A university flight research group studies how a hypersonic waverider shape handles at take-off and landing speed. It needs an unmanned research aircraft of that shape: a slender delta with a sharp leading edge and a long compression ramp as its belly. A pilot on the ground flies it within sight. It rolls off and lands on its own wheels on a paved strip, and must fly with a clean belly.

The group builds, flies and repairs the aircraft itself. Its workshop does light machining, laser cutting and printing. It has no laminating room, and two aircraft a year cannot carry hard moulds. Propulsion is electric, from the 22.2 V packs that its chargers serve.

Crew must be able to make propulsion dead from outside without a tool. The controls must outlive a flat propulsion supply. Instruments are changed at the strip, and drives must come out without cutting the airframe.

| Need | Target or limit |
|---|---|
| Aircraft a year | 2 |
| Mass without instruments | 3.5 kg |
| Instruments | 0.3 kg |
| Flight | 0.065 h at a mean 700 W, 22.2 V |
| Leading-edge sweep | 65 to 80° |
| Length, span, height on wheels (transport rack) | 1.8 m, 1.05 m, 0.45 m at most |
| Take-off run, still air | 60 m at most |
| Sink rate at touchdown | 1.0 m/s without damage |
| Nose-up angle on the ground, at that sink rate | 12° without a strike |
| Control surfaces | Full travel at 30 m/s |
| Weather | Dry, 5 to 30 °C |

The designer's answer:

## What the strip and the rack ask for

The rack allows 1.8 m by 1.05 m. A delta 1,560 mm long, swept 74.25° from a 12 mm half-width at the nose, has about 0.72 m² of plan area. With rudders it measures 1,616 by 904 mm, and 921 mm across with the foam tubes that guard its edges on the ground.

I expect about 4.0 kg empty, so I work the loads at 4.3 kg with instruments. At 12° nose-up I estimate a lift coefficient of 0.43. Lift-off speed is then √(2 × 42 / (1.2 × 0.72 × 0.43)) = 15 m/s.

Three cases size most of the aircraft:

- Touchdown at 1.0 m/s: ½ × 4.3 × 1.0² = 2.2 J into the main legs.
- Wheel spin-up: a rearward force of half the vertical load, at the axle.
- Flight at 30 m/s: 540 Pa of dynamic pressure.

## Thrust under a belly that must rotate

| Choice | Alternative | Why it loses |
|---|---|---|
| 70 mm ducted fan in a belly box | 250 mm pusher propeller at the tail | With the struts in, its tip strikes at about 8° |
| Formed ABS skins | Nylon skins printed in sections, 0.8 mm | 1.6 mm of wall in all against 1.3 mm, so heavier, with many seams |
| Flight battery over the nose well | Battery at the centre of mass | The centre moves 0.4 × 419 / 4.0 = 42 mm aft, of the 58 mm it lies ahead of the main axles |

The bought fan gives 21 N from 1,400 W. That accelerates 4.3 kg at 4.9 m/s², so 15 m/s takes 23 m before drag.

The fan sits partly sunk in the belly, with its axis at z 138. A ramp roofs the sunken part of the inlet, so the fan draws hardly any air from the hull. A straight jet would pass 75 mm below the estimated centre of mass and pitch the nose up with 21 × 0.075 = 1.6 N·m. Bending the nozzle 8° down brings the thrust line to about 23 mm and the moment to 0.5 N·m.

## A soft skin on a close skeleton

Without laminates, the large doubly curved skins are ABS formed over a plug: 0.7 mm above and 0.6 mm below. ABS is soft, so ten plywood frames, two keel webs and six ribs stand under it. Webs and frames are halved or tabbed into each other and locate themselves without a jig. Each shell ends in a flat 7 mm rim, bonded on a plywood chine strip; together they make a leading edge 3.5 mm thick. On the ground a slit foam tube, 33 mm across, guards the outer part of each edge. In flight it would blunt the edge from 3.5 to 33 mm, and the brief wants it sharp. So only the tube's own slit, 3.3 mm wide, grips the edge, and the crew pull the tubes off before they arm. The aircraft is drawn and balanced without them.

From 5 to 30 °C a free ABS shell grows 1,422 × 80×10⁻⁶ × 25 = 2.8 mm, and plywood hardly at all. The adhesive is therefore a polyurethane that stays elastic. It eases the strain but does not remove it.

## Legs that fold and still take the landing

Fixed legs would spoil the belly, so three bought electric retracts, rated for a 5 kg aircraft, fold the legs aft. Their lead screws lock at both ends. Taking a generous 150 g at the axle, the nose leg needs 0.15 × 9.81 × 0.215 = 0.32 N·m and a main leg 0.25 N·m, against 0.6 N·m rated.

Each main leg has a coil spring of 19 to 168 N over 15 mm. Two store 2 × 93.5 × 0.015 = 2.8 J, which is 1.14 m/s at 4.3 kg. At 1.0 m/s the stroke is about 13 mm. A rubber ring ends the travel.

At full stroke each wheel carries 171 N upward and 85 N rearward:

- **Axle:** the wheel centre stands 14 mm outside the slider. 191 N × 14.2 mm on a 3.96 mm axle gives 445 MPa, so the axle is hardened 420 steel. The clip groove lies outboard of the wheel, and a shim replaces the inner clip.
- **Strut:** the 8 mm spigot in the fork sees about 10 N·m, or about 200 MPa. 7075-T6 yields near 500 MPa. That leaves out the notch at the sharp 12-to-8 mm shoulder, which must get a radius before release, and the fork's bore a chamfer to clear it. The rearward load also twists the spigot with 85 N × 19 mm = 1.6 N·m, which one M3 set screw on a flat must hold.
- **Retract screws:** the wheel stands about 59 mm outboard of the retract, so 10 N·m acts over screws 32 mm apart, about 160 N each. The rearward load adds 85 × 171 / (2 × 24), about 300 N, on each front screw. They enter tee nuts in 9 mm plywood, held by a frame at each end.
- **Retract lock:** 85 N × 156 mm = 13 N·m. The catalogue gives no figure for this.

The nose slider is also the steering spindle. A servo on the yoke turns ±42° to steer ±30°.

## Moving surfaces and doors

An elevon of 272 by 66 mm needs about 540 × 0.018 × 0.066 × 0.3 = 0.19 N·m at full travel and 30 m/s. Its servo is rated 0.33 N·m, and both horns are 20 mm long, so the ratio is 1:1. A rudder needs under 0.1 N·m of its servo's 0.2 N·m.

The gear is worked below 20 m/s. There a main door sees at most 240 Pa × 0.014 m² × 23 mm = 0.08 N·m, against 0.17 N·m rated.

## How the pieces are made for two aircraft a year

| Pieces | Material | Process | What it asks of the shape |
|---|---|---|---|
| Shells | ABS | Formed, routed | One draw direction, rounded openings |
| Frames, webs, ribs, trays, gear plates | Plywood, 2, 3 and 9 mm | Laser | Flat, with tabs and halvings |
| Spar doublers | Spruce | Sawn, drilled | Straight strip |
| Nose, tail, fins, surfaces, doors, hatches, ducts | PA12 | Powder printing | Thin walls, open hollows |
| Canopy panel | Resin | Printed | Small and curved |
| Control horns | Phenolic laminate | Laser | Flat |
| Yoke, forks | 7075-T6 | Milled | One open profile, straight holes |
| Steering arm | 6061-T6 | Milled | Two set-ups |
| Struts, main sliders | 7075-T6 | Turned | Round, drilled in jigs |
| Hubs, nose sleeve and fitting | 6061-T6 | Turned | Round |
| Spindle, axle stub; axles | Stainless 303; 420 | Turned | Round, with flats or threads for set screws |

Stainless 304 links are laser-cut, their brass bushes turned, the springs coiled from wire and the distribution board etched. Fan, retracts, servos, tyres, hinges and the other electronics are bought.

## Two supplies and one plug

The flight pack holds 22.2 × 2.6 = 57.7 Wh. A flight uses 700 × 0.065 = 45.5 Wh, or 79%. Take-off draws 63 A through an 80 A fuse and an 80 A controller, whose fins stand in the engine box's air.

A loop plug stands through the upper skin, and pulling it cuts the fan. A separate 7.4 V pack feeds receiver, flight controller and all twelve drives through a 20 A regulator. The retracts stall at 3 × 1.2 = 3.6 A; the nine servos' stall currents must still be summed against the rest. Each drive has its own resettable fuse. Leads run through the frames' windows.

## Closing it up and getting back in

1. Slot and bond the skeleton, then fit tray equipment and wiring.
2. Bond on the lower shell with its doors, then the upper shell, nose, tail and fins.
3. Pass the retracts through the wells and the tail servos through belly openings.
4. Hang the control surfaces, then fit main struts, wheels, fan and engine box.
5. Strap in the batteries and instruments, trim with up to five 20 g lead discs, and arm last.

Step 3 is also how retracts and tail servos are changed. The four door servos go in with the belly, and their way out of the closed hull is unproven. 7 mm holes in the belly admit the driver for retract screws that the wells do not expose. The engine box drops on four screws. Each top hatch has a peg and two screws.

At take-off the instruments are pushed aft with 0.3 × 4.9 = 1.5 N. On bare plywood, at a friction of 0.3, only 0.9 N would hold them. A hook-and-loop strap, 16 by 300 mm, therefore ties them to their tray and opens by hand at the strip.

## Check against the brief

The release of the model below waits for the group's answers on mass, belly and shells, and for the changes named here.

| Target | Verdict |
|---|---|
| 2 a year | Not shown: no hard moulds, but can the group form 1.42 m shells, or must it order them? |
| 3.5 kg | Missed: about 4.0 kg estimated, before leads, glue and paint |
| 0.3 kg of instruments | Met: a tray with a strap, under its own hatch |
| 0.065 h at 700 W | Met on energy with a fresh, warm pack, 79% of it; capacity at 5 °C and flight power to be tested |
| Sweep | Met: 74.25° |
| Clean belly | Open: the legs fold behind doors, but the engine box stands 159 − 96 = 63 mm proud at its mouth; the group must say if that is clean |
| Rack | Met: 1,616 × 921 × 371 mm with the edge tubes on |
| 60 m run | To be tested: 23 m before drag |
| 1.0 m/s sink | To be tested: springs take 1.14 m/s once preset, but the retract's lock at 13 N·m and the fork's set screw at 1.6 N·m are unproven |
| 12° nose-up | To be tested: the jet pipe touches at 14.8° with struts in, 17° with them out; at 12° with struts in, 16 mm is left for the tyres to flatten, which must be measured at 171 N |
| Full control travel at 30 m/s | To be tested: 0.19 of 0.33 N·m on an estimated coefficient |
| Dry, 5 to 30 °C | To be tested: the skin may ripple when hot, and would then need closer ribs |
| Propulsion dead from outside | Met: loop plug |
| Controls outlive the flight pack | Met: own 1 Ah supply, good for 0.065 h at a mean 15 A |
| Drives out without cutting | To be tested: retracts, fan, steering and tail servos come out; the door servos need a proven way out, or covers of their own |

Weak spots that stay open, the first until the group answers:

- The excess mass is the price of ABS skins with a close skeleton, and of sprung folding legs. The brief rules out laminated skins and fixed legs, so I ask the group: may the aircraft weigh about 4.0 kg plus leads, glue and paint, up to 4.7 kg in all? With 0.3 kg of instruments that reaches the retracts' 5 kg, and a touchdown at 1.0 m/s then brings 2.5 J to springs that store 2.8 J.
- The nose wheels carry only 58 / 597 = 10% of the weight, so steering grip is light.
- The aircraft would tip back at about 19°, barely past the angle at which the pipe touches. If taxi trials find this or the grip too little, the main legs must move aft.
- The main springs reach about 1,000 MPa in shear at full stroke before the curvature factor. Plain 1.4 mm music wire sets at about 0.45 × 2,100 = 950 MPa, so they must be preset or redrawn, and then need a cycle test.

design.py (build123d, millimetres) builds the pieces and their assembly, and ends with product, the parts list, where each made piece names the folder of its shop programs. Part 1 of 4:

FILE: design.py
"""Waverider X-plane: an unmanned delta wing aircraft with a ducted fan, elevons, twin rudders and a retracting tricycle gear.

y runs aft from the nose tip, x toward the left wing, z up from the floor. Pieces that follow the skin are built in these axes.
"""

import math
from bisect import bisect
from dataclasses import dataclass
from functools import cache

from build123d import *


UPPER, LOWER = 1, -1
UP = (Align.CENTER, Align.CENTER, Align.MIN)
DOWN = (Align.CENTER, Align.CENTER, Align.MAX)

# Stock, walls and play
SKIN = {UPPER: 0.7, LOWER: 0.6}
PLY, THIN_PLY, THICK_PLY = 3, 2, 9
WALL = 0.8
PANEL = 1  # hatches and doors
GLUE = 0.1
SEAM = 0.5
RUNNING = 0.04
PRESS = 0.03

# Lines of the body
CHINE_Z, CHINE_T = 240, 3.5
SWEEP, APEX_HALF = 74.25, 12
NOSE_Y, SPAR_Y, TAIL_Y = 70, 1492, 1560
# y, z on the centre line, half width of the swell, its fullness, depth of the wing beside it
ROWS = {
    UPPER: [(0, 245, 22, 2, 1), (70, 259, 50, 2, 2), (135, 272, 72, 2, 3), (250, 288, 108, 2, 3), (400, 297, 140, 2.2, 3), (700, 298, 156, 2.8, 3),
            (1050, 299, 152, 3.4, 3), (1200, 292, 136, 3, 3), (1350, 282, 132, 2.8, 3), (1492, 265, 126, 2.5, 3), (1540, 256, 124, 2.5, 3)],
    LOWER: [(0, 238, 30, 2, 0.3), (70, 236, 60, 2, 1), (135, 232, 85, 2, 2), (290, 216, 130, 2, 2), (530, 188, 190, 2, 2), (800, 159, 240, 2.2, 2),
            (1090, 128, 248, 2.8, 2), (1140, 129, 248, 2.8, 3), (1250, 171, 240, 2.8, 5), (1360, 200, 222, 2.8, 7), (1492, 222, 126, 2.5, 7), (1540, 229, 95, 2.4, 7)],
}
CANOPY = [(0, 0), (125, 0), (165, 9), (195, 13), (250, 9), (380, 1.5), (450, 0), (1540, 0)]  # y, height over the ridge
CANOPY_HALF = 30
EDGE_RUN = 14  # over which the wing swells from its sharp edge
LAND, LAND_RUN = 7, 8  # flat rim by which each shell is bonded on the chine strip, and the run of its blend
STATIONS = [50, 52, 56, 62, 70, 84, 102, 125, 145, 168, 192, 220, 247, 290, 345, 400, 455, 505, 557, 610, 665, 722, 785, 845, 905, 980, 1045, 1085, 1120, 1146, 1172, 1200, 1230,
            1265, 1311, 1350, 1385, 1415, 1442, 1467, 1490, 1504, 1512, 1515]
ACROSS = sorted({s * u / 100 for u in (*range(0, 100, 4), 98.5, 100) for s in (1, -1)})  # shares of the half span
NOSE_ROWS = [(0, 0.1, 0.18), (8, 0.42, 0.32), (20, 0.7, 0.52), (35, 0.88, 0.72), (52, 0.97, 0.89), (NOSE_Y, 1, 1)]  # y, share of the body's width and height
TIP_Z = 244
POD_D, POD_Y, POD_Z = 14, 25, 251
FITTING_D, FITTING_DOME, FITTING_STEM, FITTING_STEM_D, PORT_D = 12, 3, 8, 6, 1.5
NIPPLE_D, NIPPLE = 2.8, 5
STATIC_AT, STATIC_FOOT = (124, 672), 11  # the left port
OVAL_Y, OVAL_LENGTH, OVAL_WIDTH, OVAL_END_R = 164, 56, 22, 7
AERIAL_Y, AERIAL_HEIGHT = 714, 38
SWITCH_SIZE, SWITCH_Y, SWITCH_PITCH = (12, 28, 12), 876, 21
HATCH_YS, HATCH_HALF, HATCH_R = [(354, 490), (561, 704), (725, 838)], 43.5, 6  # over battery, radio and payload
TRIM_HATCH_YS, TRIM_HATCH_HALF = (138, 188), 19  # in the belly, under the ballast
SERVO_OPENING = [(104, 1332), (174, 1332), (174, 1397), (100, 1450), (73, 1450), (73, 1395)]  # under the tail servos
COVER_SCREWS, COVER_LAP = [(138, 1326), (180, 1365), (138, 1431), (67, 1405)], 3
BOSS_FOOT, BOSS_D, BOSS_H, BOSS_TURNS = (20, 11), 5, 8, (90, 0, 54, 0)
DRIVER_HOLE = 7  # left open in the belly

# Skeleton
FRAME_YS = [191, 246, 556, 720, 843, 1145, 1310, SPAR_Y - PLY]
HATCH_FRAME_Y, GEAR_FRAME_Y = 349, 904
WEB_X, FIN_X, INNER_RIB_X, OUTER_RIB_X = 47, 121, 188, 290
RIM, WINDOW_R, TAB = 5, 4, 8
STRIP, NOTCH = 10, 3
STRIP_Z = CHINE_Z + (SKIN[LOWER] - SKIN[UPPER]) / 2
DOUBLER_XS, DOUBLER_W, DOUBLER_H = (80, 377), 9, 11  # spruce on the rear spar: it stiffens the outer wing and seats the hinges
DOUBLER_Y = FRAME_YS[7] - GLUE - DOUBLER_W
RIB_PEG, RIB_SEAT_D, RIB_SEAT = 3.8, 5, 4  # height of a rib's rear tab, and its hole in the doubler
TRAY_Z, BATTERY_TRAY_Z, TRAY_TAB = 205, 259, 20
TRAYS = [(HATCH_FRAME_Y + PLY, 470, BATTERY_TRAY_Z), (FRAME_YS[2] + PLY, FRAME_YS[3], TRAY_Z), (FRAME_YS[3] + PLY, FRAME_YS[4], TRAY_Z)]  # from, to, underside
DECK, BATTERY_DECK = TRAY_Z + THIN_PLY, BATTERY_TRAY_Z + THIN_PLY
BAY_HALF = WEB_X - PLY / 2 - GLUE
TONGUES = [(1317, 1337, 274), (1452, 1477, 285)]  # from, to, top: they carry the fins
BLOCK_W, BLOCK_REACH, BLOCK_H, BLOCK_TENON = 9, 10, 8, (6, 4)
MAIN_PLATE_X, MAIN_PLATE_W, MAIN_PLATE_TAB, PLATE_WINDOW = 4, 48, 40, 20
NOSE_PLATE = [(20, 147), (36, FRAME_YS[0] + PLY + GLUE), (46, FRAME_YS[1] + PLY + GLUE)]  # width, from this y aft
PILOT, M2_CLEAR, M3_CLEAR = 1.7, 2.4, 3.4  # for 2.2 tapping screws, and for bolts
AIR_HOLES = [(-30, 248), (-56, 244)]
TAIL_PEG_X, PEG_D = 104, 3
BALLAST_D, BALLAST_T, BALLAST_DISCS, BALLAST_Y = 34, 2, 5, 157  # each disc moves the centre of mass 3.4 forward

# Fins and control surfaces
FIN_T, FIN_FOOT, FIN_TOP, FIN_TIP_Y, FIN_SWEEP, FIN_BEVEL = 7, 238, 371, 1507, 68.9, 40
HINGE_GAP = 2
RUDDER_Y, RUDDER_Z, RUDDER_CHORDS, RUDDER_HINGES = 1554, 244, (62, 50), (30, 70, 110)  # hinge line
ELEVON_X, ELEVON_Z, ELEVON_SPAN, ELEVON_T, ELEVON_HINGES = 127.5, 238, 272, 13, (30, 136, 242)
ELEVON_Y = SPAR_Y + HINGE_GAP
TRAILING = 1.6
HINGE_D, HINGE_SHANK = 3, 16
HORN_R, HORN_T, HORN_TAB = 20, 2, (5, 15)
PUSHROD, CLEVIS_LENGTH, ROD_LENGTH = 120, 19, 100

# Engine box and fan
BOX_HALF, BOX_LIP = 100, 3.5
BOX_ROWS = [(803, 118, 96), (915, 114, 93), (1030, 100, 89), (1110, 101, 90), (1160, 110, 97)]  # y, z of the corners, z of the middle
BOX_SCREW_X = 95
DRAIN_AT, DRAIN_D = (-90, 812, 109), 3.5
FAN_Y, FAN_Z, FAN_BORE, FAN_D, FAN_LENGTH = 850, 138, 70, 73, 60
FAN_SCREWS, FAN_TAB_T = [(43.5, 21), (43.5, 39)], 2.5  # x, and along the shroud
RING_D, RING_LENGTH, LAP = 80, 14, 8
PIPE_LENGTH, NOZZLE_D, LEAD_HOLE = 270, 62, 24
NOZZLE_BEND, NOZZLE_R = 8, 400  # the jet leaves downward, so that its thrust points close to the centre of mass
GROMMET, GROMMET_GRIP = (10, 14, 17, 1.5, 5.5), 0.6  # bore, hole, outside, width of the groove and in all
DUCT_OPENING = [(42, 805), (42, 925), (35, 1205), (14, 1256)]
RAMP_ROWS, RAMP_R = [(800, 22), (812, 17), (826, 4), (FAN_Y - RING_LENGTH, 0)], RING_D / 2 + 0.4  # y, and how far the inlet's roof lies lower there

# Landing gear
NOSE_LEG_Y, NOSE_PIVOT_Z, NOSE_TRACK = 296, 247, 33
MAIN_Y, MAIN_FOOT_X, MAIN_TRACK, MAIN_LEAN = 893, 167, 373, 10
MAIN_LEG, MAIN_TOE = 171, 11  # axle to pivot; the skew swings the wheel inboard
NOSE_TYRE, MAIN_TYRE, TYRE_GRIP = (65, 19), (85, 26), 0.6
NOSE_HUB, MAIN_HUB = (38, 17), (44, 24)
HUB_LIP, HUB_RIM, HUB_WEB, HUB_BOSS, HUB_HOLES, HUB_HOLE_D = 1.5, 1.3, 2, 9, 6, 6
AXLE_D, CLIP_D, CLIP_T, FLAT = 4, 3.2, 0.6, 0.4  # DIN 6799 3.2
SHIM = 8, 4, 0.5  # DIN 988
BUSH_D, BUSH_LENGTH, BUSH_FLANGE, BUSH_T = 5.5, 6, 9.5, 0.75
TRUNNION_W, FORK_T, EAR_TOP, EAR_OUT, FORK_FOOT, FORK_BOLTS = 14, 12, -10.5, 13, -66, (-15, -21.5)
EAR_IN = TRUNNION_W / 2 + 0.05
FORK_R, FORK_ROUND, FORK_LEG_X, FORK_HUB_X, FORK_SET_Z = 2.2, 1, 13, 4, -60.5
YOKE_FLOOR, YOKE_SCREW, YOKE_TAPPED = -48, (12, -39), (6, 4.5)  # depth drilled and tapped
RETRACT_X, RETRACT_YS, RETRACT_HALF, RETRACT_TOP, FLANGE_T = 16, (-10, -34), 11, 15, 3
RETRACT_SCREWS = [(x, y) for x in (RETRACT_X, -RETRACT_X) for y in RETRACT_YS]
RETRACT_MOTOR = -78, 6  # y and z of its end
TEE_NUT = 10, 0.8, 4, 5.2  # M3: flange and its thickness, barrel and its length
SLIDER_D, GUIDE, MAIN_STROKE, NOSE_STROKE = 8, 34, 15, 10
GUIDE_BUSH = 9, SLIDER_D, 8  # outside, bore, length; greased
SPRING_LENGTH, SPRING_D, SPRING_BORE = 43, 7.8, 8.2
MAIN_SPRING, NOSE_SPRING = (1.4, 15, 1.9), (1.2, 19, 1.5)  # wire, active coils, preload: 19 to 168 N, and 6 to 45 N
FOOT_D, BUMPER_BORE, BUMPER_T = 10.5, 7.5, 1.5  # an O-ring, stretched over the slider at its foot, ends the stroke
PIN_D, PIN_LENGTH, PIN_Z = 2.5, 12, 18  # from the strut's mouth
MAIN_STRUT_D, MAIN_MOUTH, SPIGOT = 12, 24, 14
MAIN_STRUT = MAIN_LEG + FORK_FOOT - MAIN_MOUTH
NOSE_STRUT_D, NOSE_STRUT_ZS = 13, (37, 163)
SLEEVE_D, SLEEVE_LENGTH, SLEEVE_CAP = 15, 28, 7
STUB_D, STUB_SPIGOT_D, FOOT = 7.5, 6, 10
ARM_BORE, ARM_T, ARM_R, ARM_NOSE = 5, 5.5, 12, 7.5
CRANK, LINK_T, LINK_W, LINK_HOLE, LINK_PLAY, STEERING_LINK, DOOR_LINK = 9, 1, 5, 3, 0.2, 18, 30
STEERING_LAP = 2  # by which crank and arm pass each other: 42 degrees of the servo steer 30 to either side
LINK_BUSH = LINK_HOLE - RUNNING, 2.1, LINK_T + 2 * LINK_PLAY  # outside, bore, length
ARM_Z = YOKE_FLOOR + LINK_PLAY
SPINDLE_Z = NOSE_STRUT_ZS[1] - GUIDE
SLEEVE_TOP = NOSE_PIVOT_Z + FORK_FOOT
DOOR_AXIS, DOOR_EAR, DOOR_LUG, DOOR_GAP, DOOR_END_GAP = 2.8, (-1, 3), (-5.3, -1.3), 1.2, 1.7
DOOR_SPINE = 3, 6, 4.5  # from and to, inboard of the hinge, and depth
DOOR_BORE, DOOR_LIP = 2.1, (20, 4)  # width of the stop and its lap over the door
SEAT_RAIL, SEAT_OPEN = 5, 4  # a servo's seat has a rail on one side, and ends so far past its screws on the other

# Equipment: size, then x and y on its tray
FLIGHT_BATTERY = (68, 116, 24), (-5, 416)
RADIO_BATTERY = (72, 35, 12), (0, 581)
REGULATOR = (33, 43, 14), (-27, 626)
SEQUENCER = (24, 40, 10), (8, 626)
FUSE = (16, 36, 30), (35, 624)
FLIGHT_CONTROLLER = (36, 46, 14), (-22, 680)
RECEIVER = (26, 40, 13), (20, 682)
PAYLOAD_Y, PAYLOAD_H = 811, 30  # the strap is drawn round instruments of this height
CONTROLLER = (34, 58, 12), (64, 843)  # under the belly, in the air that passes through the engine box
CONTROLLER_PITCH, CONTROLLER_FOOT, CONTROLLER_LUG, CONTROLLER_FINS, CONTROLLER_LEADS_Y = 66, 3, 1.5, 8, 828
BULLET_D, BULLET_PITCH, BULLET_SLEEVE = 4, 10, (5.5, 12)
XT90, POLE_PITCH, PLUG_H = (10, 21, 18), 11, 14
ARMING_AT, HOLDER_WALL, HOLDER_H = (88, 575, 250), 1.5, 14
STRAP_YS, STRAP_W, STRAP_T = (386, 448), 16, 1.5
BOARD_SIZE, BOARD_R, BOARD_Y, BOARD_HOLES, SPACER = (88, 54, 1.6), 2, 752, (80, 46), 3
HEADER_PITCH, HEADER_Y, INPUT_X, INPUT_Y, SUPPLY_AT = 6.9, -5, 14, -22, (0, 19)


@dataclass(frozen=True)
class Servo:
    """Catalogue sizes. The ears' underside is z = 0, the output's axis z, the long end toward -y."""
    length: float
    width: float
    ears: float
    pitch: tuple
    above: float
    below: float
    axis: float
    collar: tuple
    spline: float
    horn_top: float
    ear_t: float = 2.5

    @property
    def middle(self):
        return self.axis - self.length / 2

    @property
    def holes(self):
        return sorted({(x * self.pitch[0] / 2, self.middle + y * self.pitch[1] / 2) for x in (1, -1) for y in (1, -1)})


MICRO = Servo(22.8, 12.2, 32.3, (0, 27.8), 6.8, 15.9, 6.1, (11.6, 4), 4.8, 15)
WING = Servo(30, 12, 42, (20, 36), 35.5, 0, 7, (9, 1), 5, 42.5, 2)  # it lies flat: z = 0 is its base, and its lugs lie in the plane x = 0
ELEVON_SERVO_X, ELEVON_SERVO_Z, MOUNT_Z, MOUNT_T = 124, 234.5, 241.9, 2
RUDDER_SERVO_Z, RUDDER_CRANK, SHELF_T = 244.5, 16, 4
ELEVON_SERVO_Y = ELEVON_Y - math.sqrt(PUSHROD**2 - (ELEVON_Z - ELEVON_SERVO_Z) ** 2)
ELEVON_ROD_X = ELEVON_SERVO_X + WING.horn_top - HORN_T / 2
RUDDER_SERVO_X, RUDDER_SERVO_Y = FIN_X - HORN_R - RUDDER_CRANK, RUDDER_Y - PUSHROD
RUDDER_ROD_Z = RUDDER_SERVO_Z + MICRO.horn_top - HORN_T / 2


# ---- The body's surface

def faired(rows, y):
    """The row at y, on cubics that pass through the given rows without overshoot."""
    k = min(max(bisect([r[0] for r in rows], y) - 1, 0), len(rows) - 2)
    step = rows[k + 1][0] - rows[k][0]
    t, values = (y - rows[k][0]) / step, []
    for c in range(1, len(rows[0])):
        rates = [(b[c] - a[c]) / (b[0] - a[0]) for a, b in zip(rows, rows[1:])]
        slopes = [rates[0], *(2 * p * q / (p + q) if p * q > 0 else 0 for p, q in zip(rates, rates[1:])), rates[-1]]
        start = (1 + 2 * t) * rows[k][c] + t * step * slopes[k]
        end = (3 - 2 * t) * rows[k + 1][c] + (t - 1) * step * slopes[k + 1]
        values.append((1 - t) ** 2 * start + t * t * end)
    return values


def half_span(y):
    return APEX_HALF + y / math.tan(math.radians(SWEEP))


def swell(x, half, fullness):
    return (1 - min(abs(x) / half, 1) ** fullness) ** 2


def rise(x, edge, run):
    """From 0 at the edge to 1, over about this run."""
    return math.expm1((x * x - edge * edge) / (2 * edge * run)) / math.expm1(-edge / (2 * run))


def contour(side, x, y):
    """Height of the outer surface: the flat rim, the thin wing, the swell of ridge or belly on it, and the canopy."""
    centre, half, fullness, wing = faired(ROWS[side], y)
    base, edge = CHINE_Z + side * CHINE_T / 2, half_span(y) - LAND
    x, rim = min(abs(x), edge), swell(edge, half, fullness)
    high = wing * rise(x, edge, EDGE_RUN) + (abs(centre - base) - wing) * (swell(x, half, fullness) - rim) / (1 - rim)
    if side == UPPER:
        high += faired(CANOPY, y)[0] * swell(x, CANOPY_HALF, 3)
    return base + side * high * rise(x, edge, LAND_RUN)


def skin_slope(side, x, y):
    return contour(side, x + 0.5, y) - contour(side, x - 0.5, y)


def skin_z(side, x, y, depth=0):
    return contour(side, x, y) - side * depth * math.hypot(1, skin_slope(side, x, y))


def crown_line(side, y, half, depth=0):
    """The middle of the section at y, so deep under the surface."""
    return Edge.make_spline([Vector(u * half, y, skin_z(side, u * half, y, depth)) for u in ACROSS], parameters=ACROSS)


def skin_line(side, y, depth=0, shares=(1, 1), land=LAND):
    """The whole section at y, with its flat rims. Toward the nose tip it is drawn in to these shares."""
    edge, rim_z = half_span(y) - LAND, CHINE_Z + side * (CHINE_T / 2 - depth)
    heights = [rim_z, *(skin_z(side, u * edge, y, depth) for u in ACROSS[1:-1]), rim_z]
    points = [Vector(u * edge * shares[0], y, TIP_Z + (z - TIP_Z) * shares[1]) for u, z in zip(ACROSS, heights)]
    crown = Edge.make_spline(points, tangents=[Vector(edge * shares[0], 0, 0)] * 2, parameters=ACROSS, scale=False)
    rim = Vector(land * shares[0], 0, 0)
    return Wire([Edge.make_line(points[0] - rim, points[0]), crown, Edge.make_line(points[-1], points[-1] + rim)])


def closed(a, b):
    return Wire([*a.edges(), Edge.make_line(a @ 1, b @ 1), *b.edges()[::-1], Edge.make_line(b @ 0, a @ 0)])


@cache
def hull(side, depth=0):
    """All that lies deeper than this under the upper or the lower surface."""
    sections = []
    for y in STATIONS:
        x, z = half_span(y) + 20, CHINE_Z - side * 60
        sections.append(closed(skin_line(side, y, depth), Edge.make_line((-x, y, z), (x, y, z))))
    return Solid.make_loft(sections)


@cache
def layer(side, outer, inner):
    return Solid.make_loft([closed(skin_line(side, y, outer), skin_line(side, y, inner)) for y in STATIONS])


def patch(plan, side, outer, inner):
    """The layer between two depths, inside an outline seen from above."""
    with BuildPart() as part:
        extrude(plan, amount=FIN_TOP, dir=(0, 0, 1))
        add(layer(side, outer, inner), mode=Mode.INTERSECT)
    return part.part


# ---- Drawing aids

def block(xs, ys, zs):
    return Solid.make_box(xs[1] - xs[0], ys[1] - ys[0], zs[1] - zs[0], Plane((xs[0], ys[0], zs[0])))


def about(middle, width):
    return middle - width / 2, middle + width / 2


def outline(corners, radius=0):
    area = sum(a[0] * b[1] - b[0] * a[1] for a, b in zip(corners, [*corners[1:], corners[0]]))
    with BuildSketch() as sketch:
        Polygon(*(corners if area > 0 else corners[::-1]), align=None)
        if radius:
            fillet(sketch.vertices(), radius)
    return sketch.sketch


def field(us, vs, radius=0):
    return outline([(us[0], vs[0]), (us[1], vs[0]), (us[1], vs[1]), (us[0], vs[1])], radius)


def symmetric(corners):
    return [*corners, *((-u, v) for u, v in corners[::-1])]


def revolved(profile):
    """A solid about z, from corners (radius, z)."""
    with BuildPart() as part:
        revolve(Plane.XZ * outline(profile), Axis.Z)
    return part.part


def bore(start, way, d, depth):
    return Solid.make_cylinder(d / 2, depth, Plane(start, z_dir=way))


def other_hand(piece):
    with BuildPart() as part:
        add(piece)
        mirror(about=Plane.YZ, mode=Mode.REPLACE)
    return part.part


def placed(origin, y, z):
    """The place whose y and z axes point these ways."""
    return Plane(origin, x_dir=Vector(y).cross(Vector(z)), z_dir=z).location


def across(place):
    """The place on the right side, for a piece that is symmetric about its own YZ plane."""
    p = Plane(place)
    return placed(*(Vector(-v.X, v.Y, v.Z) for v in (p.origin, p.y_dir, p.z_dir)))


def both(*places, turn=(0, 0, 0)):
    return [*places, *(across(p) * Rot(*turn) for p in places)]


def point(place, x=0, y=0, z=0):
    return (place * Pos(x, y, z)).position


def way(place, x=0, y=0, z=0):
    return point(place, x, y, z) - place.position


@dataclass(frozen=True)
class Well:
    """The left door of a wheel well. Its servo stands at the first end."""
    inner: float
    ends: tuple  # x and y of the outer corners
    inset: float  # of the hinge from the outer edge
    swing: float
    lean: float  # of the link, outboard from square to the skin

    @property
    def hand(self):
        return 1 if self.ends[1][1] > self.ends[0][1] else -1

    def corners(self, side=0, first=0, second=0):
        (x0, y0), (x1, y1) = self.ends
        return [(x0 + side, y0 - self.hand * first), (x1 + side, y1 + self.hand * second)]

    def plan(self, side=0, first=0, second=0, radius=0):
        """The outline round the door, or round both doors where they meet on the centre line."""
        a, b = self.corners(side, first, second)
        return outline(symmetric([a, b]) if side > self.inner else [a, b, (self.inner - side, b[1]), (self.inner - side, a[1])], radius)

    @property
    def opening(self):
        return self.plan(DOOR_GAP, DOOR_END_GAP, DOOR_END_GAP, 2.5)

    def normal(self, end):
        x, y = self.ends[end]
        return Vector(-skin_slope(LOWER, x - self.inset, y), 0, 1).normalized()

    def pivot(self, end):
        x, y = self.ends[end]
        return Vector(x - self.inset, y, skin_z(LOWER, x - self.inset, y)) + self.normal(end) * DOOR_AXIS

    def hinge(self, end=0):
        """z runs along the hinge into the well, y into the body."""
        return placed(self.pivot(end), self.normal(end), self.pivot(1 - end) - self.pivot(end))

    @property
    def opened(self):
        return self.hinge() * Rot(0, 0, -self.hand * self.swing) * self.hinge().inverse()

    @property
    def crank(self):
        """From the hinge to the link's screw, with the door shut."""
        return Vector(self.hand * CRANK, 0).rotate(Axis.Z, self.hand * (self.lean + self.swing / 2))

    @property
    def eye(self):
        return self.hinge() * Pos(self.crank.X, self.crank.Y, DOOR_EAR[1])

    @property
    def drive(self):
        return self.hinge() * Rot(0, 0, self.hand * self.lean)

    @property
    def servo(self):
        return self.drive * Pos(0, DOOR_LINK, DOOR_EAR[1] - MICRO.horn_top)

    @property
    def horn(self):
        return self.servo * Rot(0, 0, -self.hand * (90 + self.swing / 2))

    @property
    def link(self):
        return placed(point(self.horn, 0, CRANK, MICRO.horn_top + LINK_PLAY), way(self.drive, y=-1), way(self.drive, z=1))


NOSE_WELL = Well(0.4, ((43, 288), (43, 547)), 3.3, 88, 10)
MAIN_WELL = Well(106, ((155, 1114), (169, 868)), 5.5, 76, 0)

# ---- Places on the centre line and the left side
NOSE_UNIT = Pos(0, NOSE_LEG_Y, NOSE_PIVOT_Z)
MAIN_FOOT = Pos(MAIN_FOOT_X, MAIN_Y, MAIN_TYRE[0] / 2) * Rot(0, -MAIN_LEAN, 0)
MAIN_UNIT = MAIN_FOOT * Pos(0, 0, MAIN_LEG) * Rot(0, 0, MAIN_TOE) * Pos(-FORK_LEG_X, 0, 0)
STEERING_SERVO = placed((math.sqrt(STEERING_LINK**2 - STEERING_LAP**2), ARM_R + CRANK - STEERING_LAP, ARM_Z + MICRO.horn_top), (1, 0, 0), (0, 0, -1))  # on the yoke
MAIN_PLATE = MAIN_UNIT * Pos(0, 0, RETRACT_TOP + THICK_PLY / 2) * Rot(0, 0, -MAIN_TOE)
ELEVON_SERVO = placed((ELEVON_SERVO_X, ELEVON_SERVO_Y, ELEVON_SERVO_Z), (0, 1, 0), (1, 0, 0))
WING_LUGS = [(y, z) for y in about(WING.middle, WING.pitch[1]) for z in about(WING.above / 2, WING.pitch[0])]
MOUNT_Y = ELEVON_SERVO_Y + WING.middle
RUDDER_SERVO = Pos(RUDDER_SERVO_X, RUDDER_SERVO_Y, RUDDER_SERVO_Z)
ELEVON = placed((ELEVON_X, ELEVON_Y, ELEVON_Z), (0, 1, 0), (1, 0, 0))
RUDDER = Pos(FIN_X, RUDDER_Y, RUDDER_Z)
FAN = placed((0, FAN_Y, FAN_Z), (0, 0, -1), (0, 1, 0))
HATCH_SCREW_X, HATCH_BOSS = BAY_HALF - BLOCK_REACH, 6
HATCH_SCREWS = [(HATCH_SCREW_X, y - 8, round(skin_z(UPPER, HATCH_SCREW_X, y - 8) - 0.6, 1)) for _, y in HATCH_YS]
TRIM_SCREW = (0, FRAME_YS[0] - BLOCK_REACH, round(skin_z(LOWER, 0, FRAME_YS[0] - BLOCK_REACH) + 0.4, 1))
BOX_SCREWS = [(BOX_SCREW_X, y, round(skin_z(LOWER, BOX_HALF, y)) + 4) for y in (FRAME_YS[4] + PLY + BLOCK_REACH, FRAME_YS[5] - BLOCK_REACH)]
PILLAR_D, PILLAR_CAP = 9.2, 3
CONTROLLER_SCREWS = [(CONTROLLER[1][0], y) for y in about(CONTROLLER[1][1], CONTROLLER_PITCH)]
WELL_RING, WELL_RING_DEPTH = (5.2, 19, 8), 2.1  # beyond the door: beside it, and at its first and second end


# ---- Skin

def oval(grow=0):
    """An oval of four arcs round the canopy's dark panel."""
    a, b, r = OVAL_LENGTH / 2 + grow, OVAL_WIDTH / 2 + grow, OVAL_END_R + grow
    flank = ((a - r) ** 2 + b * b - r * r) / (2 * (b - r))
    x, y = r * (flank - b) / (flank - r), (a - r) * flank / (flank - r)
    with BuildSketch() as sketch:
        with BuildLine():
            for s in (1, -1):
                ThreePointArc((s * x, OVAL_Y - y), (s * b, OVAL_Y), (s * x, OVAL_Y + y))
                ThreePointArc((-x, OVAL_Y + s * y), (0, OVAL_Y + s * a), (x, OVAL_Y + s * y))
        make_face()
    return sketch.sketch


def upper_openings():
    with BuildSketch() as plan:
        add(oval(GLUE))
        for ys in HATCH_YS:
            add(field(about(0, 2 * HATCH_HALF), ys, HATCH_R))
        with Locations((0, AERIAL_Y)):
            Circle(2.2)
        add(field(about(0, 5), about(SWITCH_Y, 10), 1.5))
        with Locations(*[(0, y) for y in about(SWITCH_Y, SWITCH_PITCH)]):
            Circle(1.4)
        add(field(about(ARMING_AT[0], XT90[0] + 2 * SEAM), about(ARMING_AT[1], XT90[1] + 2 * SEAM), 2))
        for s in (1, -1):
            add(field(about(s * RUDDER_SERVO_X, 14), (RUDDER_SERVO_Y - 11, RUDDER_SERVO_Y + 7), 6))
            for y0, y1, _ in TONGUES:
                add(field(about(s * FIN_X, PLY + 1), (y0 - 1.5, y1 + 1.5), 1.5))
    return plan.sketch


def driver_holes(d):
    """Where a driver passes the belly on its way to the retracts' screws, on the left side."""
    with BuildSketch() as plan:
        rear, front = RETRACT_YS
        for unit, x, y, notch in [(NOSE_UNIT, RETRACT_X, rear, True), (NOSE_UNIT, RETRACT_X, front, False), (MAIN_UNIT, RETRACT_X, front, True), (MAIN_UNIT, -RETRACT_X, front, False)]:
            at = point(unit, x, y)
            for _ in range(4):
                at += way(unit, z=skin_z(LOWER, at.X, at.Y) - at.Z)
            with Locations((round(at.X * 2) / 2, round(at.Y))):
                Circle(d / 2)
                if notch:  # it runs out into the well
                    Rectangle(d, 2 * d, align=(Align.CENTER, Align.MIN))
    return plan.sketch


def lower_openings():
    with BuildSketch() as plan:
        add(MAIN_WELL.opening)
        add(driver_holes(DRIVER_HOLE))
        add(outline(SERVO_OPENING, HATCH_R))
        with Locations(*[(x, y) for x, y, _ in BOX_SCREWS]):
            Circle(PILLAR_D / 2 + SEAM)
        with Locations(STATIC_AT, *COVER_SCREWS):
            Circle((BOSS_D + SEAM) / 2)
        mirror(about=Plane.YZ)
        with Locations(*CONTROLLER_SCREWS):
            Circle((BOSS_D + SEAM) / 2)
        with Locations((CONTROLLER[1][0], CONTROLLER_LEADS_Y)):
            Circle(GROMMET[1] / 2)
        add(field(about(0, 2 * TRIM_HATCH_HALF), TRIM_HATCH_YS, HATCH_R))
        add(NOSE_WELL.opening)
        add(outline(symmetric(DUCT_OPENING), 8))
    return plan.sketch


def shell(side, openings):
    with BuildPart() as part:
        add(layer(side, 0, SKIN[side]))
        add(block(about(0, TAIL_Y), (NOSE_Y + GLUE, SPAR_Y - GLUE), (0, FIN_TOP)), mode=Mode.INTERSECT)
        extrude(openings, amount=FIN_TOP, dir=(0, 0, 1), mode=Mode.SUBTRACT)
    return part.part


def make_upper_shell():
    return shell(UPPER, upper_openings())


def make_lower_shell():
    return shell(LOWER, lower_openings())


def make_oval_panel():
    with BuildPart() as part:
        add(patch(oval(), UPPER, 0, 1.3))
        add(patch(oval(4), UPPER, SKIN[UPPER] + GLUE, 1.9))  # bonding flange
    return part.part


def countersink():
    """For an ISO 10642 M3 screw whose head ends at z = 0."""
    return revolved([(0, 3), (3.36, 3), (3.36, 0), (M3_CLEAR / 2, M3_CLEAR / 2 - 3.36), (M3_CLEAR / 2, -2 * HATCH_BOSS), (0, -2 * HATCH_BOSS)])


def hatch(k):
    (y0, y1), (x, y, z), seat = HATCH_YS[k], HATCH_SCREWS[k], countersink()
    with BuildPart() as bosses:
        with Locations((x, y, z - HATCH_BOSS), (-x, y, z - HATCH_BOSS)):
            Cylinder(4.8, 2 * HATCH_BOSS, align=UP)
        add(hull(UPPER, PANEL / 2), mode=Mode.INTERSECT)
    with BuildPart() as part:
        add(patch(field(about(0, 2 * (HATCH_HALF - SEAM)), (y0 + SEAM, y1 - SEAM), HATCH_R - SEAM), UPPER, 0, PANEL))
        add(bosses.part)
        peg = hatch_peg_z(k)
        add(block(about(0, 5), (y0 + 3, y0 + 9), (peg - 2.5, skin_z(UPPER, 0, y0 + 6, PANEL / 2))))
        add(bore((0, y0 + 3, peg), (0, -1, 0), PEG_D, y0 + 3 - TRAYS[k][0] + PLY))  # the peg enters the frame ahead
        with Locations((x, y, z), (-x, y, z)):
            add(seat, mode=Mode.SUBTRACT)
    return part.part


def hatch_peg_z(k):
    return round(skin_z(UPPER, 0, TRAYS[k][0])) - 7


def make_battery_hatch():
    return hatch(0)


def make_radio_hatch():
    return hatch(1)


def make_payload_hatch():
    return hatch(2)


def make_trim_hatch():
    """Its spine hooks over the skin ahead of the opening."""
    (y0, y1), screw, seat = TRIM_HATCH_YS, Pos(*TRIM_SCREW) * Rot(180, 0, 0), countersink()
    with BuildPart() as boss:
        add(bore(point(screw, z=-HATCH_BOSS), (0, 0, -1), 9.6, 2 * HATCH_BOSS))
        add(hull(LOWER, PANEL / 2), mode=Mode.INTERSECT)
    with BuildPart() as part:
        add(patch(field(about(0, 2 * (TRIM_HATCH_HALF - SEAM)), (y0 + SEAM, y1 - SEAM), HATCH_R - SEAM), LOWER, 0, PANEL))
        add(patch(field(about(0, 8), (y0 - 3, TRIM_SCREW[1]), 1), LOWER, SKIN[LOWER] + GLUE, WELL_RING_DEPTH))
        add(boss.part)
        add(screw * seat, mode=Mode.SUBTRACT)
    return part.part


def on_belly(x, y):
    """The place on the lower surface, with z pointing out of it."""
    out = Vector(skin_slope(LOWER, x, y), contour(LOWER, x, y + 0.5) - contour(LOWER, x, y - 0.5), -1)
    return placed((x, y, skin_z(LOWER, x, y)), (0, 1, 0), out)


def make_left_servo_cover():
    with BuildSketch() as plan:
        add(outline(SERVO_OPENING, HATCH_R))
        offset(amount=COVER_LAP)
        with Locations(*COVER_SCREWS):
            Circle(5.5)
        add(field(about(ELEVON_ROD_X, 10), about(ELEVON_SERVO_Y, 30), 4), mode=Mode.SUBTRACT)  # for the servo's horn
    with BuildPart() as part:
        add(patch(plan.sketch, LOWER, -WALL - RUNNING, -RUNNING))
        with Locations(*[on_belly(*at) for at in COVER_SCREWS]):
            Hole(1.4, 3)
    return part.part


def make_right_servo_cover():
    return other_hand(make_left_servo_cover())


def make_cover_boss():
    """Bonded inside the skin, with its spigot in a routed hole."""
    with BuildPart() as part:
        with BuildSketch():
            SlotOverall(*BOSS_FOOT, rotation=90)
        extrude(amount=WALL)
        Cylinder(BOSS_D / 2, BOSS_H, align=UP)
        Cone(BOSS_D / 2 + 2.5, BOSS_D / 2, 2.5, align=UP)
        Cylinder(BOSS_D / 2, SKIN[LOWER], align=DOWN)
        Hole(PILOT / 2)
    return part.part


def make_static_port():
    """Bonded inside the skin, with its face flush outside."""
    with BuildPart() as part:
        Cylinder(BOSS_D / 2, SKIN[LOWER] + GLUE, align=DOWN)
        Cylinder(STATIC_FOOT / 2, PANEL, align=UP)
        Cylinder(PORT_D / 2 + WALL, PANEL + NIPPLE, align=UP)  # for the air line
        Hole(PORT_D / 2)
    return part.part


def make_nose_cone():
    with BuildPart() as part:
        loft([Face(closed(skin_line(UPPER, y, shares=shares), skin_line(LOWER, y, shares=shares))) for y, *shares in NOSE_ROWS])
        add(bore((0, POD_Y, POD_Z), (0, 1, 0), POD_D, NOSE_Y - POD_Y - 1))
        plug = half_span(NOSE_Y) - STRIP - SEAM
        extrude(Plane.XZ.offset(-NOSE_Y) * panel(*frame_edges(NOSE_Y), -plug, plug, step=12), amount=10, dir=(0, 1, 0))
        add(bore((0, POD_Y, POD_Z), (0, -1, 0), FITTING_D + 2 * GLUE, POD_Y), mode=Mode.SUBTRACT)
        add(bore((0, POD_Y, POD_Z), (0, 1, 0), FITTING_STEM_D + 2 * GLUE, FITTING_STEM + 1), mode=Mode.SUBTRACT)
        add(bore((0, POD_Y, POD_Z), (0, 1, 0), 4.5, NOSE_Y), mode=Mode.SUBTRACT)  # for the air line
    return part.part


def make_nose_fitting():
    with BuildPart() as part:
        Cylinder(FITTING_D / 2, FITTING_DOME + 1, align=UP)
        fillet(part.edges().sort_by(Axis.Z)[-1], FITTING_DOME)
        Cylinder(FITTING_STEM_D / 2, FITTING_STEM, align=DOWN)
        Cylinder(NIPPLE_D / 2, FITTING_STEM + NIPPLE, align=DOWN)  # the air line is pushed over it
        Hole(PORT_D / 2)  # pitot port
    return part.part


def make_tail_cone(hollow=True):
    """Its front wall is bonded on the rear spar, which two pegs enter."""
    half, wall_y = ELEVON_X - 1, SPAR_Y + WALL
    edge = [Edge.make_line((-half, TAIL_Y, z), (half, TAIL_Y, z)) for z in about(ELEVON_Z, TRAILING)[::-1]]
    with BuildPart() as part:
        loft([Face(closed(crown_line(UPPER, SPAR_Y, half), crown_line(LOWER, SPAR_Y, half))), Face(closed(*edge))], ruled=True)
        if hollow:
            with BuildPart(mode=Mode.SUBTRACT):
                loft([Face(closed(crown_line(UPPER, SPAR_Y, half - 1, WALL), crown_line(LOWER, SPAR_Y, half - 1, WALL))), Face(closed(*tail_room_end(half - 1)))], ruled=True)
                add(block(about(0, 2 * half), (SPAR_Y - 1, wall_y), (0, FIN_TOP)), mode=Mode.SUBTRACT)
                for x in (-WEB_X, WEB_X):
                    add(block(about(x, WALL), (SPAR_Y - 1, TAIL_Y), (0, FIN_TOP)), mode=Mode.SUBTRACT)  # ribs
            for xs in ((-94, -50), (-44, 44), (50, 94)):
                extrude(Plane.XZ.offset(-SPAR_Y) * window(frame_edges(SPAR_Y), *xs), amount=2 * WALL, dir=(0, 1, 0), mode=Mode.SUBTRACT)
            for x in (-TAIL_PEG_X, TAIL_PEG_X):
                add(bore((x, SPAR_Y, ELEVON_Z), (0, -1, 0), PEG_D, PLY - SEAM))
    return part.part


def tail_room_end(half, share=0.85):
    """The two edges at which the room in the tail cone ends, so far along it."""
    y = SPAR_Y + share * (TAIL_Y - SPAR_Y)

    def z(side, x):
        return (1 - share) * skin_z(side, x, SPAR_Y) + share * (ELEVON_Z + side * TRAILING / 2) - side * WALL

    return [Edge.make_spline([Vector(u * half, y, z(side, u * half)) for u in ACROSS], parameters=ACROSS) for side in (UPPER, LOWER)]


# ---- Skeleton

def fair_edges(z, u0, u1, step):
    """Lines and arcs along a curve; they are shorter where it bends fast."""
    count, edges = max(math.ceil((u1 - u0) / step), 1), []
    for k in range(count):
        a, p, m, q, b = (Vector(u, z(u)) for u in (u0 + (u1 - u0) * (k + t / 4) / count for t in range(5)))
        edge = Edge.make_line(a, b) if ((a + b) / 2 - m).length < 0.03 else Edge.make_three_point_arc(a, m, b)
        wavy = max(edge.distance_to(p), edge.distance_to(q)) > step / 300 and b.X - a.X > step / 3
        edges += [*fair_edges(z, a.X, m.X, step), *fair_edges(z, m.X, b.X, step)] if wavy else [edge]
    return edges


def panel(top, bottom, u0, u1, radius=0, step=20):
    """The face between two curves, as a chain of arcs."""
    ends = [Edge.make_line((u, bottom(u)), (u, top(u))) for u in (u0, u1)]
    with BuildSketch() as sketch:
        add(Face(Wire([*fair_edges(bottom, u0, u1, step), ends[1], *fair_edges(top, u0, u1, step)[::-1], ends[0]])))
        if radius:
            fillet([v for v in sketch.vertices() if min(abs(v.X - u0), abs(v.X - u1)) < 0.01], radius)
    return sketch.sketch


def window(edges, u0, u1, low=0, high=FIN_TOP):
    top, bottom = edges
    return panel(lambda u: min(top(u) - RIM, high), lambda u: max(bottom(u) + RIM, low), u0, u1, WINDOW_R, 75)


def bond_z(side, x, y):
    """Where frames and webs end, a glue line inside the shell."""
    return skin_z(side, x, y, SKIN[side] + 1.5 * GLUE)


def frame_edges(y):
    return (lambda x: min(bond_z(UPPER, x, at) for at in (y, y + PLY)),
            lambda x: max(bond_z(LOWER, x, at) for at in (y, y + PLY)))


def web_edges(x):
    return (lambda y: min(bond_z(UPPER, at, y) for at in about(x, PLY)),
            lambda y: max(bond_z(LOWER, at, y) for at in about(x, PLY)))


def lap_z(x, y):
    """Half way up the body, where a frame and a web are halved or tabbed into each other."""
    return round((skin_z(UPPER, x, y) + skin_z(LOWER, x, y)) / 2)


def frame_tip(y):
    return round(half_span(y) - STRIP + NOTCH)


def gear_cutout(y, plate, lean, x, width, motor=None):
    """The mortise for a gear plate's tenon, and under it the way for the retract's motor."""
    passing = [(point(plate, x), width + 1.5 * GLUE, THICK_PLY + 1.5 * GLUE)]
    if motor:
        at, along = point(motor, z=RETRACT_TOP - 12), way(motor, y=1)
        passing.append((at + along * ((y + PLY / 2 - at.Y) / along.Y), 2 * RETRACT_HALF, 25))
    with BuildSketch() as sketch:
        for at, w, h in passing:
            with Locations((at.X, at.Z)):
                Rectangle(w, h, rotation=lean)
    return sketch.sketch


def mortise(u, z):
    """For the tenon of a screw block or of the arming socket's holder."""
    return field(about(u, BLOCK_TENON[0] + 2 * GLUE), about(z, BLOCK_TENON[1] + 2 * GLUE))


def web_t(x):
    return THIN_PLY if x > FIN_X else PLY


def frame(y, laps=(WEB_X,), tabs=(), windows=(), cutouts=(), holes=(), left_only=()):
    edges = frame_edges(y)
    with BuildSketch() as openings:
        for x in laps:
            add(field(about(x, web_t(x) + 2 * GLUE), (0, lap_z(x, y))))
        for x in tabs:
            add(field(about(x, web_t(x) + 2 * GLUE), about(lap_z(x, y), tab_height(x, y) + 2 * GLUE)))
        for limits in windows:
            add(window(edges, *limits))
        for cutout in cutouts:
            add(cutout)
        mirror([f for f in openings.faces() if f.center().X > 1], about=Plane.YZ)
        for cutout in left_only:
            add(cutout)
    with BuildPart() as part:
        with BuildSketch(Plane.XZ):
            add(panel(*edges, -frame_tip(y), frame_tip(y), step=min(frame_tip(y) / 6, 18)))
            add(openings.sketch, mode=Mode.SUBTRACT)
            for x, z, d in holes:
                with Locations((x, z)):
                    Circle(d / 2, mode=Mode.SUBTRACT)
        extrude(amount=PLY, dir=(0, 1, 0))
    return part.part


def tab_height(x, y):
    return min(TAB, round((skin_z(UPPER, x, y) - skin_z(LOWER, x, y)) / 3))


def arch(d):
    """Open below, for the fan and its pipe."""
    with BuildSketch() as sketch:
        with Locations((0, FAN_Z - d / 2)):
            SlotCenterToCenter(d, d, rotation=90)
    return sketch.sketch


NOSE_PLATE_AT = Pos(0, 0, NOSE_PIVOT_Z + RETRACT_TOP + THICK_PLY / 2)


def make_frame_1():
    y = FRAME_YS[0]
    under_oval = field(about(0, OVAL_WIDTH), (skin_z(UPPER, 0, y) - 5, FIN_TOP))
    cutouts = [under_oval, gear_cutout(y, NOSE_PLATE_AT, 0, 0, NOSE_PLATE[0][0]), mortise(0, TRIM_SCREW[2] + HATCH_BOSS + BLOCK_H / 2)]
    return frame(y, (), (WEB_X,), cutouts=cutouts, holes=[(*AIR_HOLES[0], 7)])


def make_frame_2():
    y = FRAME_YS[1]
    return frame(y, cutouts=[gear_cutout(y, NOSE_PLATE_AT, 0, 0, NOSE_PLATE[1][0], NOSE_UNIT)], holes=[(*AIR_HOLES[1], 7)])


def make_hatch_frame():
    """It arches over the nose leg's well."""
    y = HATCH_FRAME_Y
    well = field(about(0, 2 * (WEB_X + GLUE) + PLY), (0, lap_z(WEB_X, y)))
    return frame(y, (), windows=[(-41, 41, 0, 283), (54, 84)], cutouts=[well], holes=[(0, hatch_peg_z(0), PEG_D + SEAM)])


def make_frame_3():
    return frame(FRAME_YS[2], windows=[(-40, 40, DECK + 3, 284), (54, 77), (82, 126, 0, 244)], holes=[(0, hatch_peg_z(1), PEG_D + SEAM)],
                 left_only=[mortise(ARMING_AT[0], ARMING_AT[2] + HOLDER_H / 2)])


def make_frame_4():
    return frame(FRAME_YS[3], windows=[(-40, 40, DECK + 3, 284), (-40, 40, 0, TRAY_Z - 3), (54, 110), (115, 166)], holes=[(0, hatch_peg_z(2), PEG_D + SEAM)])


def make_frame_5():
    y, (x, _, z) = FRAME_YS[4], BOX_SCREWS[0]
    cutouts = [arch(RING_D + 1), mortise(x, z + BLOCK_H / 2), gear_cutout(y, MAIN_PLATE, MAIN_LEAN, MAIN_PLATE_X, MAIN_PLATE_TAB, MAIN_UNIT)]
    return frame(y, windows=[(-40, 40, DECK + 3), (-38, 38, 185, TRAY_Z - 3), (54, 94, 236), (54, 84, 0, 202), (158, 196)], cutouts=cutouts)


def make_gear_frame():
    """It bridges each main well, and carries the rear tenons of the gear plates."""
    y = GEAR_FRAME_Y
    well = outline([(95, 0), (95, 213.5), (145, 222), (175, 217), (175, 0)], WINDOW_R)
    cutouts = [arch(FAN_D + 3), well, gear_cutout(y, MAIN_PLATE, MAIN_LEAN, MAIN_PLATE_X, MAIN_PLATE_TAB)]
    return frame(y, tabs=(INNER_RIB_X,), windows=[(-40, 40, 184), (54, 92, 248), (54, 89, 0, 208), (194, 204)], cutouts=cutouts)


def make_frame_6():
    x, _, z = BOX_SCREWS[1]
    return frame(FRAME_YS[5], (WEB_X, INNER_RIB_X), (FIN_X, OUTER_RIB_X), [(-40, 40, 179), (54, 114, 159), (128, 182), (194, 214)], [arch(FAN_BORE), mortise(x, z + BLOCK_H / 2)])


def make_frame_7():
    return frame(FRAME_YS[6], (WEB_X, FIN_X, INNER_RIB_X, OUTER_RIB_X), windows=[(-40, 40), (54, 114), (128, 180)])


def make_rear_spar():
    holes = [(TAIL_PEG_X, PEG_D + 2 * GLUE), *((ELEVON_X + at, HINGE_D + GLUE) for at in ELEVON_HINGES)]
    return frame(FRAME_YS[7], (), (WEB_X,), [(-40, 40), (54, 78)], holes=[(s * x, ELEVON_Z, d) for x, d in holes for s in (1, -1)])


def make_spar_doubler():
    """y = 0 is its front face."""
    with BuildPart() as part:
        add(block(DOUBLER_XS, (0, DOUBLER_W), about(0, DOUBLER_H)))
        for at in ELEVON_HINGES:
            add(bore((ELEVON_X + at, 0, 0), (0, 1, 0), HINGE_D + GLUE, DOUBLER_W), mode=Mode.SUBTRACT)
        for x in (FIN_X, INNER_RIB_X, OUTER_RIB_X):
            add(bore((x, 0, 0), (0, 1, 0), RIB_SEAT_D, RIB_SEAT), mode=Mode.SUBTRACT)
    return part.part


def web_outline(x, y0):
    """A lengthwise web from the frame at y0 to the rear spar, or to its doubler, with its tabs and halvings."""
    y1 = DOUBLER_Y - GLUE if x > DOUBLER_XS[0] else FRAME_YS[7]
    rear_tab = about(ELEVON_Z, RIB_PEG) if x > DOUBLER_XS[0] else about(lap_z(x, y1), tab_height(x, y1))
    with BuildSketch() as sketch:
        add(panel(*web_edges(x), y0 + PLY, y1, step=28))
        add(field((y0, y0 + PLY), about(lap_z(x, y0), tab_height(x, y0))))
        add(field((y1, y1 + PLY), rear_tab))
        for y in (*FRAME_YS, HATCH_FRAME_Y, GEAR_FRAME_Y):
            if y0 < y < y1:
                add(field((y - GLUE, y + PLY + GLUE), (lap_z(x, y), FIN_TOP)), mode=Mode.SUBTRACT)
    return sketch.sketch


def tray_tabs(k):
    return TRAYS[k][0] + 25, TRAYS[k][1] - 25


def make_keel_web():
    top, bottom = web_edges(WEB_X)
    ring_ys = [y for _, y in NOSE_WELL.corners(0, WELL_RING[1] + SEAM, WELL_RING[2] + SEAM)]

    def on_ring(y):
        return skin_z(LOWER, WEB_X + PLY / 2, y, WELL_RING_DEPTH + GLUE / 2)

    over_well = [(254, 344), (357, 475, BATTERY_DECK + 3), (357, 475, 0, BATTERY_TRAY_Z - 3), (489, 551)]
    by_trays = [(564, 715, DECK + 3), (620, 715, 0, TRAY_Z - 3), (728, 838, DECK + 3), (728, 838, 0, TRAY_Z - 3)]
    by_gear = [(852, 898, 238), (852, 898, 0, 210)]
    whole = [(208, 241), (912, 1023), (1028, 1140), (1153, 1305), (1318, 1408), (1450, 1484)]
    with BuildPart() as part:
        with BuildSketch(Plane.YZ):
            add(web_outline(WEB_X, FRAME_YS[0]))
            add(panel(on_ring, lambda y: 0, *ring_ys, step=28), mode=Mode.SUBTRACT)  # it stands on the nose well's frame
            for limits in over_well:
                add(window((top, on_ring), *limits), mode=Mode.SUBTRACT)
            for limits in by_trays + by_gear + whole:
                add(window((top, bottom), *limits), mode=Mode.SUBTRACT)
            for (_, y, z), (_, end, _) in zip(HATCH_SCREWS, TRAYS):
                z -= HATCH_BOSS + BLOCK_H / 2
                if end > y:
                    add(field((y - 7, end - 4), (z - 6, z + 5)))
                add(mortise(y, z), mode=Mode.SUBTRACT)
            for k, (_, _, z) in enumerate(TRAYS):
                for y in tray_tabs(k):
                    add(field(about(y, TRAY_TAB + 2 * GLUE), (z - GLUE, z + THIN_PLY + GLUE)), mode=Mode.SUBTRACT)
        extrude(amount=PLY / 2, both=True)
    return part.part


def servo_seat(servo):
    with BuildSketch() as sketch:
        add(field(about(0, servo.width + SEAM), about(servo.middle, servo.length + SEAM)))
        with Locations(*servo.holes):
            Circle(PILOT / 2)
    return sketch.sketch


def rib(x, y0, windows=(), tongues=()):
    with BuildPart() as part:
        with BuildSketch(Plane.YZ):
            add(web_outline(x, y0))
            for start, end, top in tongues:
                add(field((start, end), (CHINE_Z - 4, top), 3))
            for limits in windows:
                add(window(web_edges(x), *limits), mode=Mode.SUBTRACT)
            if x < OUTER_RIB_X:
                add(field(about(MOUNT_Y, TRAY_TAB + 2 * GLUE), (MOUNT_Z - GLUE, FIN_TOP)), mode=Mode.SUBTRACT)  # for the servo mount
        extrude(amount=web_t(x) / 2, both=True)
    return part.part


def make_fin_rib():
    return rib(FIN_X, FRAME_YS[5], [(1153, 1304), (1342, 1396, 0, MOUNT_Z - RIM), (1401, 1426)], TONGUES)


def make_inner_wing_rib():
    return rib(INNER_RIB_X, GEAR_FRAME_Y, [(913, 1023), (1028, 1140), (1153, 1290)])


def make_outer_wing_rib():
    return rib(OUTER_RIB_X, FRAME_YS[5])


def make_chine_strip():
    tip, back = ELEVON_X + ELEVON_SPAN + 1, SPAR_Y + GLUE
    with BuildPart() as part:
        with BuildSketch():
            add(outline([(half_span(NOSE_Y), NOSE_Y), (half_span(TAIL_Y), TAIL_Y), (tip, TAIL_Y), (tip, back), (half_span(back) - STRIP, back), (half_span(NOSE_Y) - STRIP, NOSE_Y)]))
            for y in (*FRAME_YS, HATCH_FRAME_Y, GEAR_FRAME_Y):
                add(field((0, frame_tip(y) + GLUE), (y - GLUE, y + PLY + GLUE)), mode=Mode.SUBTRACT)
        extrude(amount=THIN_PLY / 2, both=True)
    return part.part

def tray(k, windows, slots=(), bolts=()):
    with BuildPart() as part:
        with BuildSketch():
            add(field(about(0, 2 * BAY_HALF), (TRAYS[k][0] + GLUE, TRAYS[k][1] - GLUE)))
            for y in tray_tabs(k):
                add(field(about(0, 2 * WEB_X + PLY), about(y, TRAY_TAB)))
            for xs, ys in windows:
                add(field(xs, ys, WINDOW_R), mode=Mode.SUBTRACT)
            for width, y in slots:  # for a strap
                for x in about(0, width + PLY):
                    add(field(about(x, PLY), about(y, STRAP_W + 3), 1), mode=Mode.SUBTRACT)
            for at in bolts:
                with Locations(at):
                    Circle(M2_CLEAR / 2, mode=Mode.SUBTRACT)
        extrude(amount=THIN_PLY)
    return part.part


STRAPPED = FLIGHT_BATTERY[0][0] + XT90[0]  # the battery, with its connector beside it
BOARD_SCREWS = [(x, y) for x in about(0, BOARD_HOLES[0]) for y in about(BOARD_Y, BOARD_HOLES[1])]


def make_battery_tray():
    return tray(0, [((-30, 22), (361, 377)), ((-30, 22), (395, 439))], [(STRAPPED, y) for y in STRAP_YS])


def make_radio_tray():
    under = [(about(x, size[0] - 12), about(y, size[1] - 12)) for size, (x, y) in (RADIO_BATTERY, REGULATOR, SEQUENCER, FLIGHT_CONTROLLER, RECEIVER)]
    return tray(1, under, [(RADIO_BATTERY[0][0], RADIO_BATTERY[1][1])])


def make_payload_tray():
    return tray(2, [((-34, 34), about(BOARD_Y, 46)), ((-24, 24), about(PAYLOAD_Y, 30))], [(STRAPPED, PAYLOAD_Y)], BOARD_SCREWS)


def gear_plate(corners, nuts, windows):
    with BuildPart() as part:
        with BuildSketch():
            add(outline(corners))
            with Locations(*nuts):
                Circle(TEE_NUT[2] / 2, mode=Mode.SUBTRACT)
            with Locations(*windows):
                Circle(PLATE_WINDOW / 2, mode=Mode.SUBTRACT)
        extrude(amount=THICK_PLY / 2, both=True)
    return part.part


def make_main_gear_plate():
    """Tenoned into the frames ahead of and behind the leg."""
    front, rear = FRAME_YS[4] + PLY + GLUE - MAIN_PLATE.position.Y, GEAR_FRAME_Y - GLUE - MAIN_PLATE.position.Y
    tab, half = MAIN_PLATE_TAB / 2, MAIN_PLATE_W / 2
    corners = symmetric([(tab, front - PLY - GLUE), (tab, front), (half, front), (half, rear), (tab, rear), (tab, rear + PLY + GLUE)])
    *nuts, middle = (Vector(*at).rotate(Axis.Z, MAIN_TOE) for at in (*RETRACT_SCREWS, (0, sum(RETRACT_YS) / 2)))
    return gear_plate([(MAIN_PLATE_X + x, y) for x, y in corners], nuts, [middle])


def make_nose_gear_plate():
    """It passes through the first two frames up to its shoulders; the ballast hangs under its tongue."""
    ends = [*(y for _, y in NOSE_PLATE[1:]), NOSE_LEG_Y + 4]
    corners = symmetric([(width / 2, y) for (width, start), end in zip(NOSE_PLATE, ends) for y in (start, end)])
    return gear_plate(corners, [(0, BALLAST_Y), *((x, NOSE_LEG_Y + y) for x, y in RETRACT_SCREWS)], [(0, sum(FRAME_YS[:2]) / 2), (0, NOSE_LEG_Y + sum(RETRACT_YS) / 2)])


def make_screw_block():
    with BuildPart() as part:
        add(block(about(0, BLOCK_W), (-BLOCK_W / 2, BLOCK_REACH), (-BLOCK_H, 0)))
        fillet(part.edges().filter_by(Axis.Z).group_by(Axis.Y)[0], 3)
        add(block(about(0, BLOCK_TENON[0]), (BLOCK_REACH, BLOCK_REACH + PLY), about(-BLOCK_H / 2, BLOCK_TENON[1])))
        Hole(2)  # M3 heat-set insert
    return part.part


def make_socket_holder():
    """A sleeve for the arming socket, tenoned into the third frame. It is open below, where the leads leave the solder cups."""
    (width, length, _), frame_y = XT90, FRAME_YS[2] + PLY - ARMING_AT[1]
    with BuildPart() as part:
        add(block(about(0, width + 2 * (HOLDER_WALL + GLUE)), (frame_y, length / 2 + GLUE + HOLDER_WALL), (-HOLDER_WALL, HOLDER_H)))
        add(block(about(0, BLOCK_TENON[0]), (frame_y - PLY, frame_y), about(HOLDER_H / 2, BLOCK_TENON[1])))
        extrude(field(about(0, width + 2 * GLUE), about(0, length + 2 * GLUE), 2), amount=HOLDER_H, mode=Mode.SUBTRACT)  # XT90
        extrude(field(about(0, width - 2), about(0, length - 2), 2), amount=-HOLDER_WALL, mode=Mode.SUBTRACT)
    return part.part


def make_servo_mount():
    """It lies in notches of two ribs, under the upper skin; the elevon servo is screwed to it from below."""
    xs = FIN_X + PLY / 2 + GLUE, INNER_RIB_X - THIN_PLY / 2 - GLUE
    with BuildPart() as part:
        with BuildSketch():
            add(field(xs, about(0, WING.ears + 2)))
            add(field((xs[0] - PLY, xs[1] + THIN_PLY), about(0, TRAY_TAB)))
            add(field((xs[0] + RIM, xs[1] - RIM), about(0, WING.length - 2), WINDOW_R), mode=Mode.SUBTRACT)
        extrude(amount=MOUNT_T)
        with Locations(*[(ELEVON_SERVO_X + z, y - WING.middle) for y, z in WING_LUGS]):
            Box(8, BOSS_D, MOUNT_Z - ELEVON_SERVO_Z - WING.ear_t / 2, align=DOWN)
            Hole(PILOT / 2)
    return part.part


def make_servo_shelf():
    """It bridges from web to rib, and takes the rudder servo from below."""
    xs = (WEB_X + PLY / 2 + GLUE - RUDDER_SERVO_X, FIN_X - PLY / 2 - GLUE - RUDDER_SERVO_X)
    ys, saddle = about(0, MICRO.ears + 1), MICRO.width + 4
    with BuildPart() as part:
        with BuildSketch():
            add(field(xs, ys))
            for limits in ((xs[0] + 1.5, -saddle / 2), (saddle / 2, xs[1] - 1.5)):
                add(field(limits, about(0, MICRO.ears - 4), 3), mode=Mode.SUBTRACT)
        extrude(amount=-SHELF_T)
        add(block(about(0, saddle), ys, (0, MICRO.ear_t + SHELF_T)))
        add(block(about(0, MICRO.width + SEAM), ys, (-SHELF_T, MICRO.ear_t)), mode=Mode.SUBTRACT)
        extrude(Pos(0, -MICRO.middle) * servo_seat(MICRO), amount=MICRO.ear_t + SHELF_T, mode=Mode.SUBTRACT)
    return part.part


# ---- Fins and control surfaces

def fin_section(z, wall=0):
    nose = FIN_TIP_Y - (FIN_TOP - z) * math.tan(math.radians(FIN_SWEEP))
    corners = [(0.5, nose + 14 * wall), (FIN_T / 2 - wall, nose + FIN_BEVEL), (FIN_T / 2 - wall, RUDDER_Y - HINGE_GAP - wall)]
    return (Pos(FIN_X, 0, z) * outline(symmetric(corners))).face()
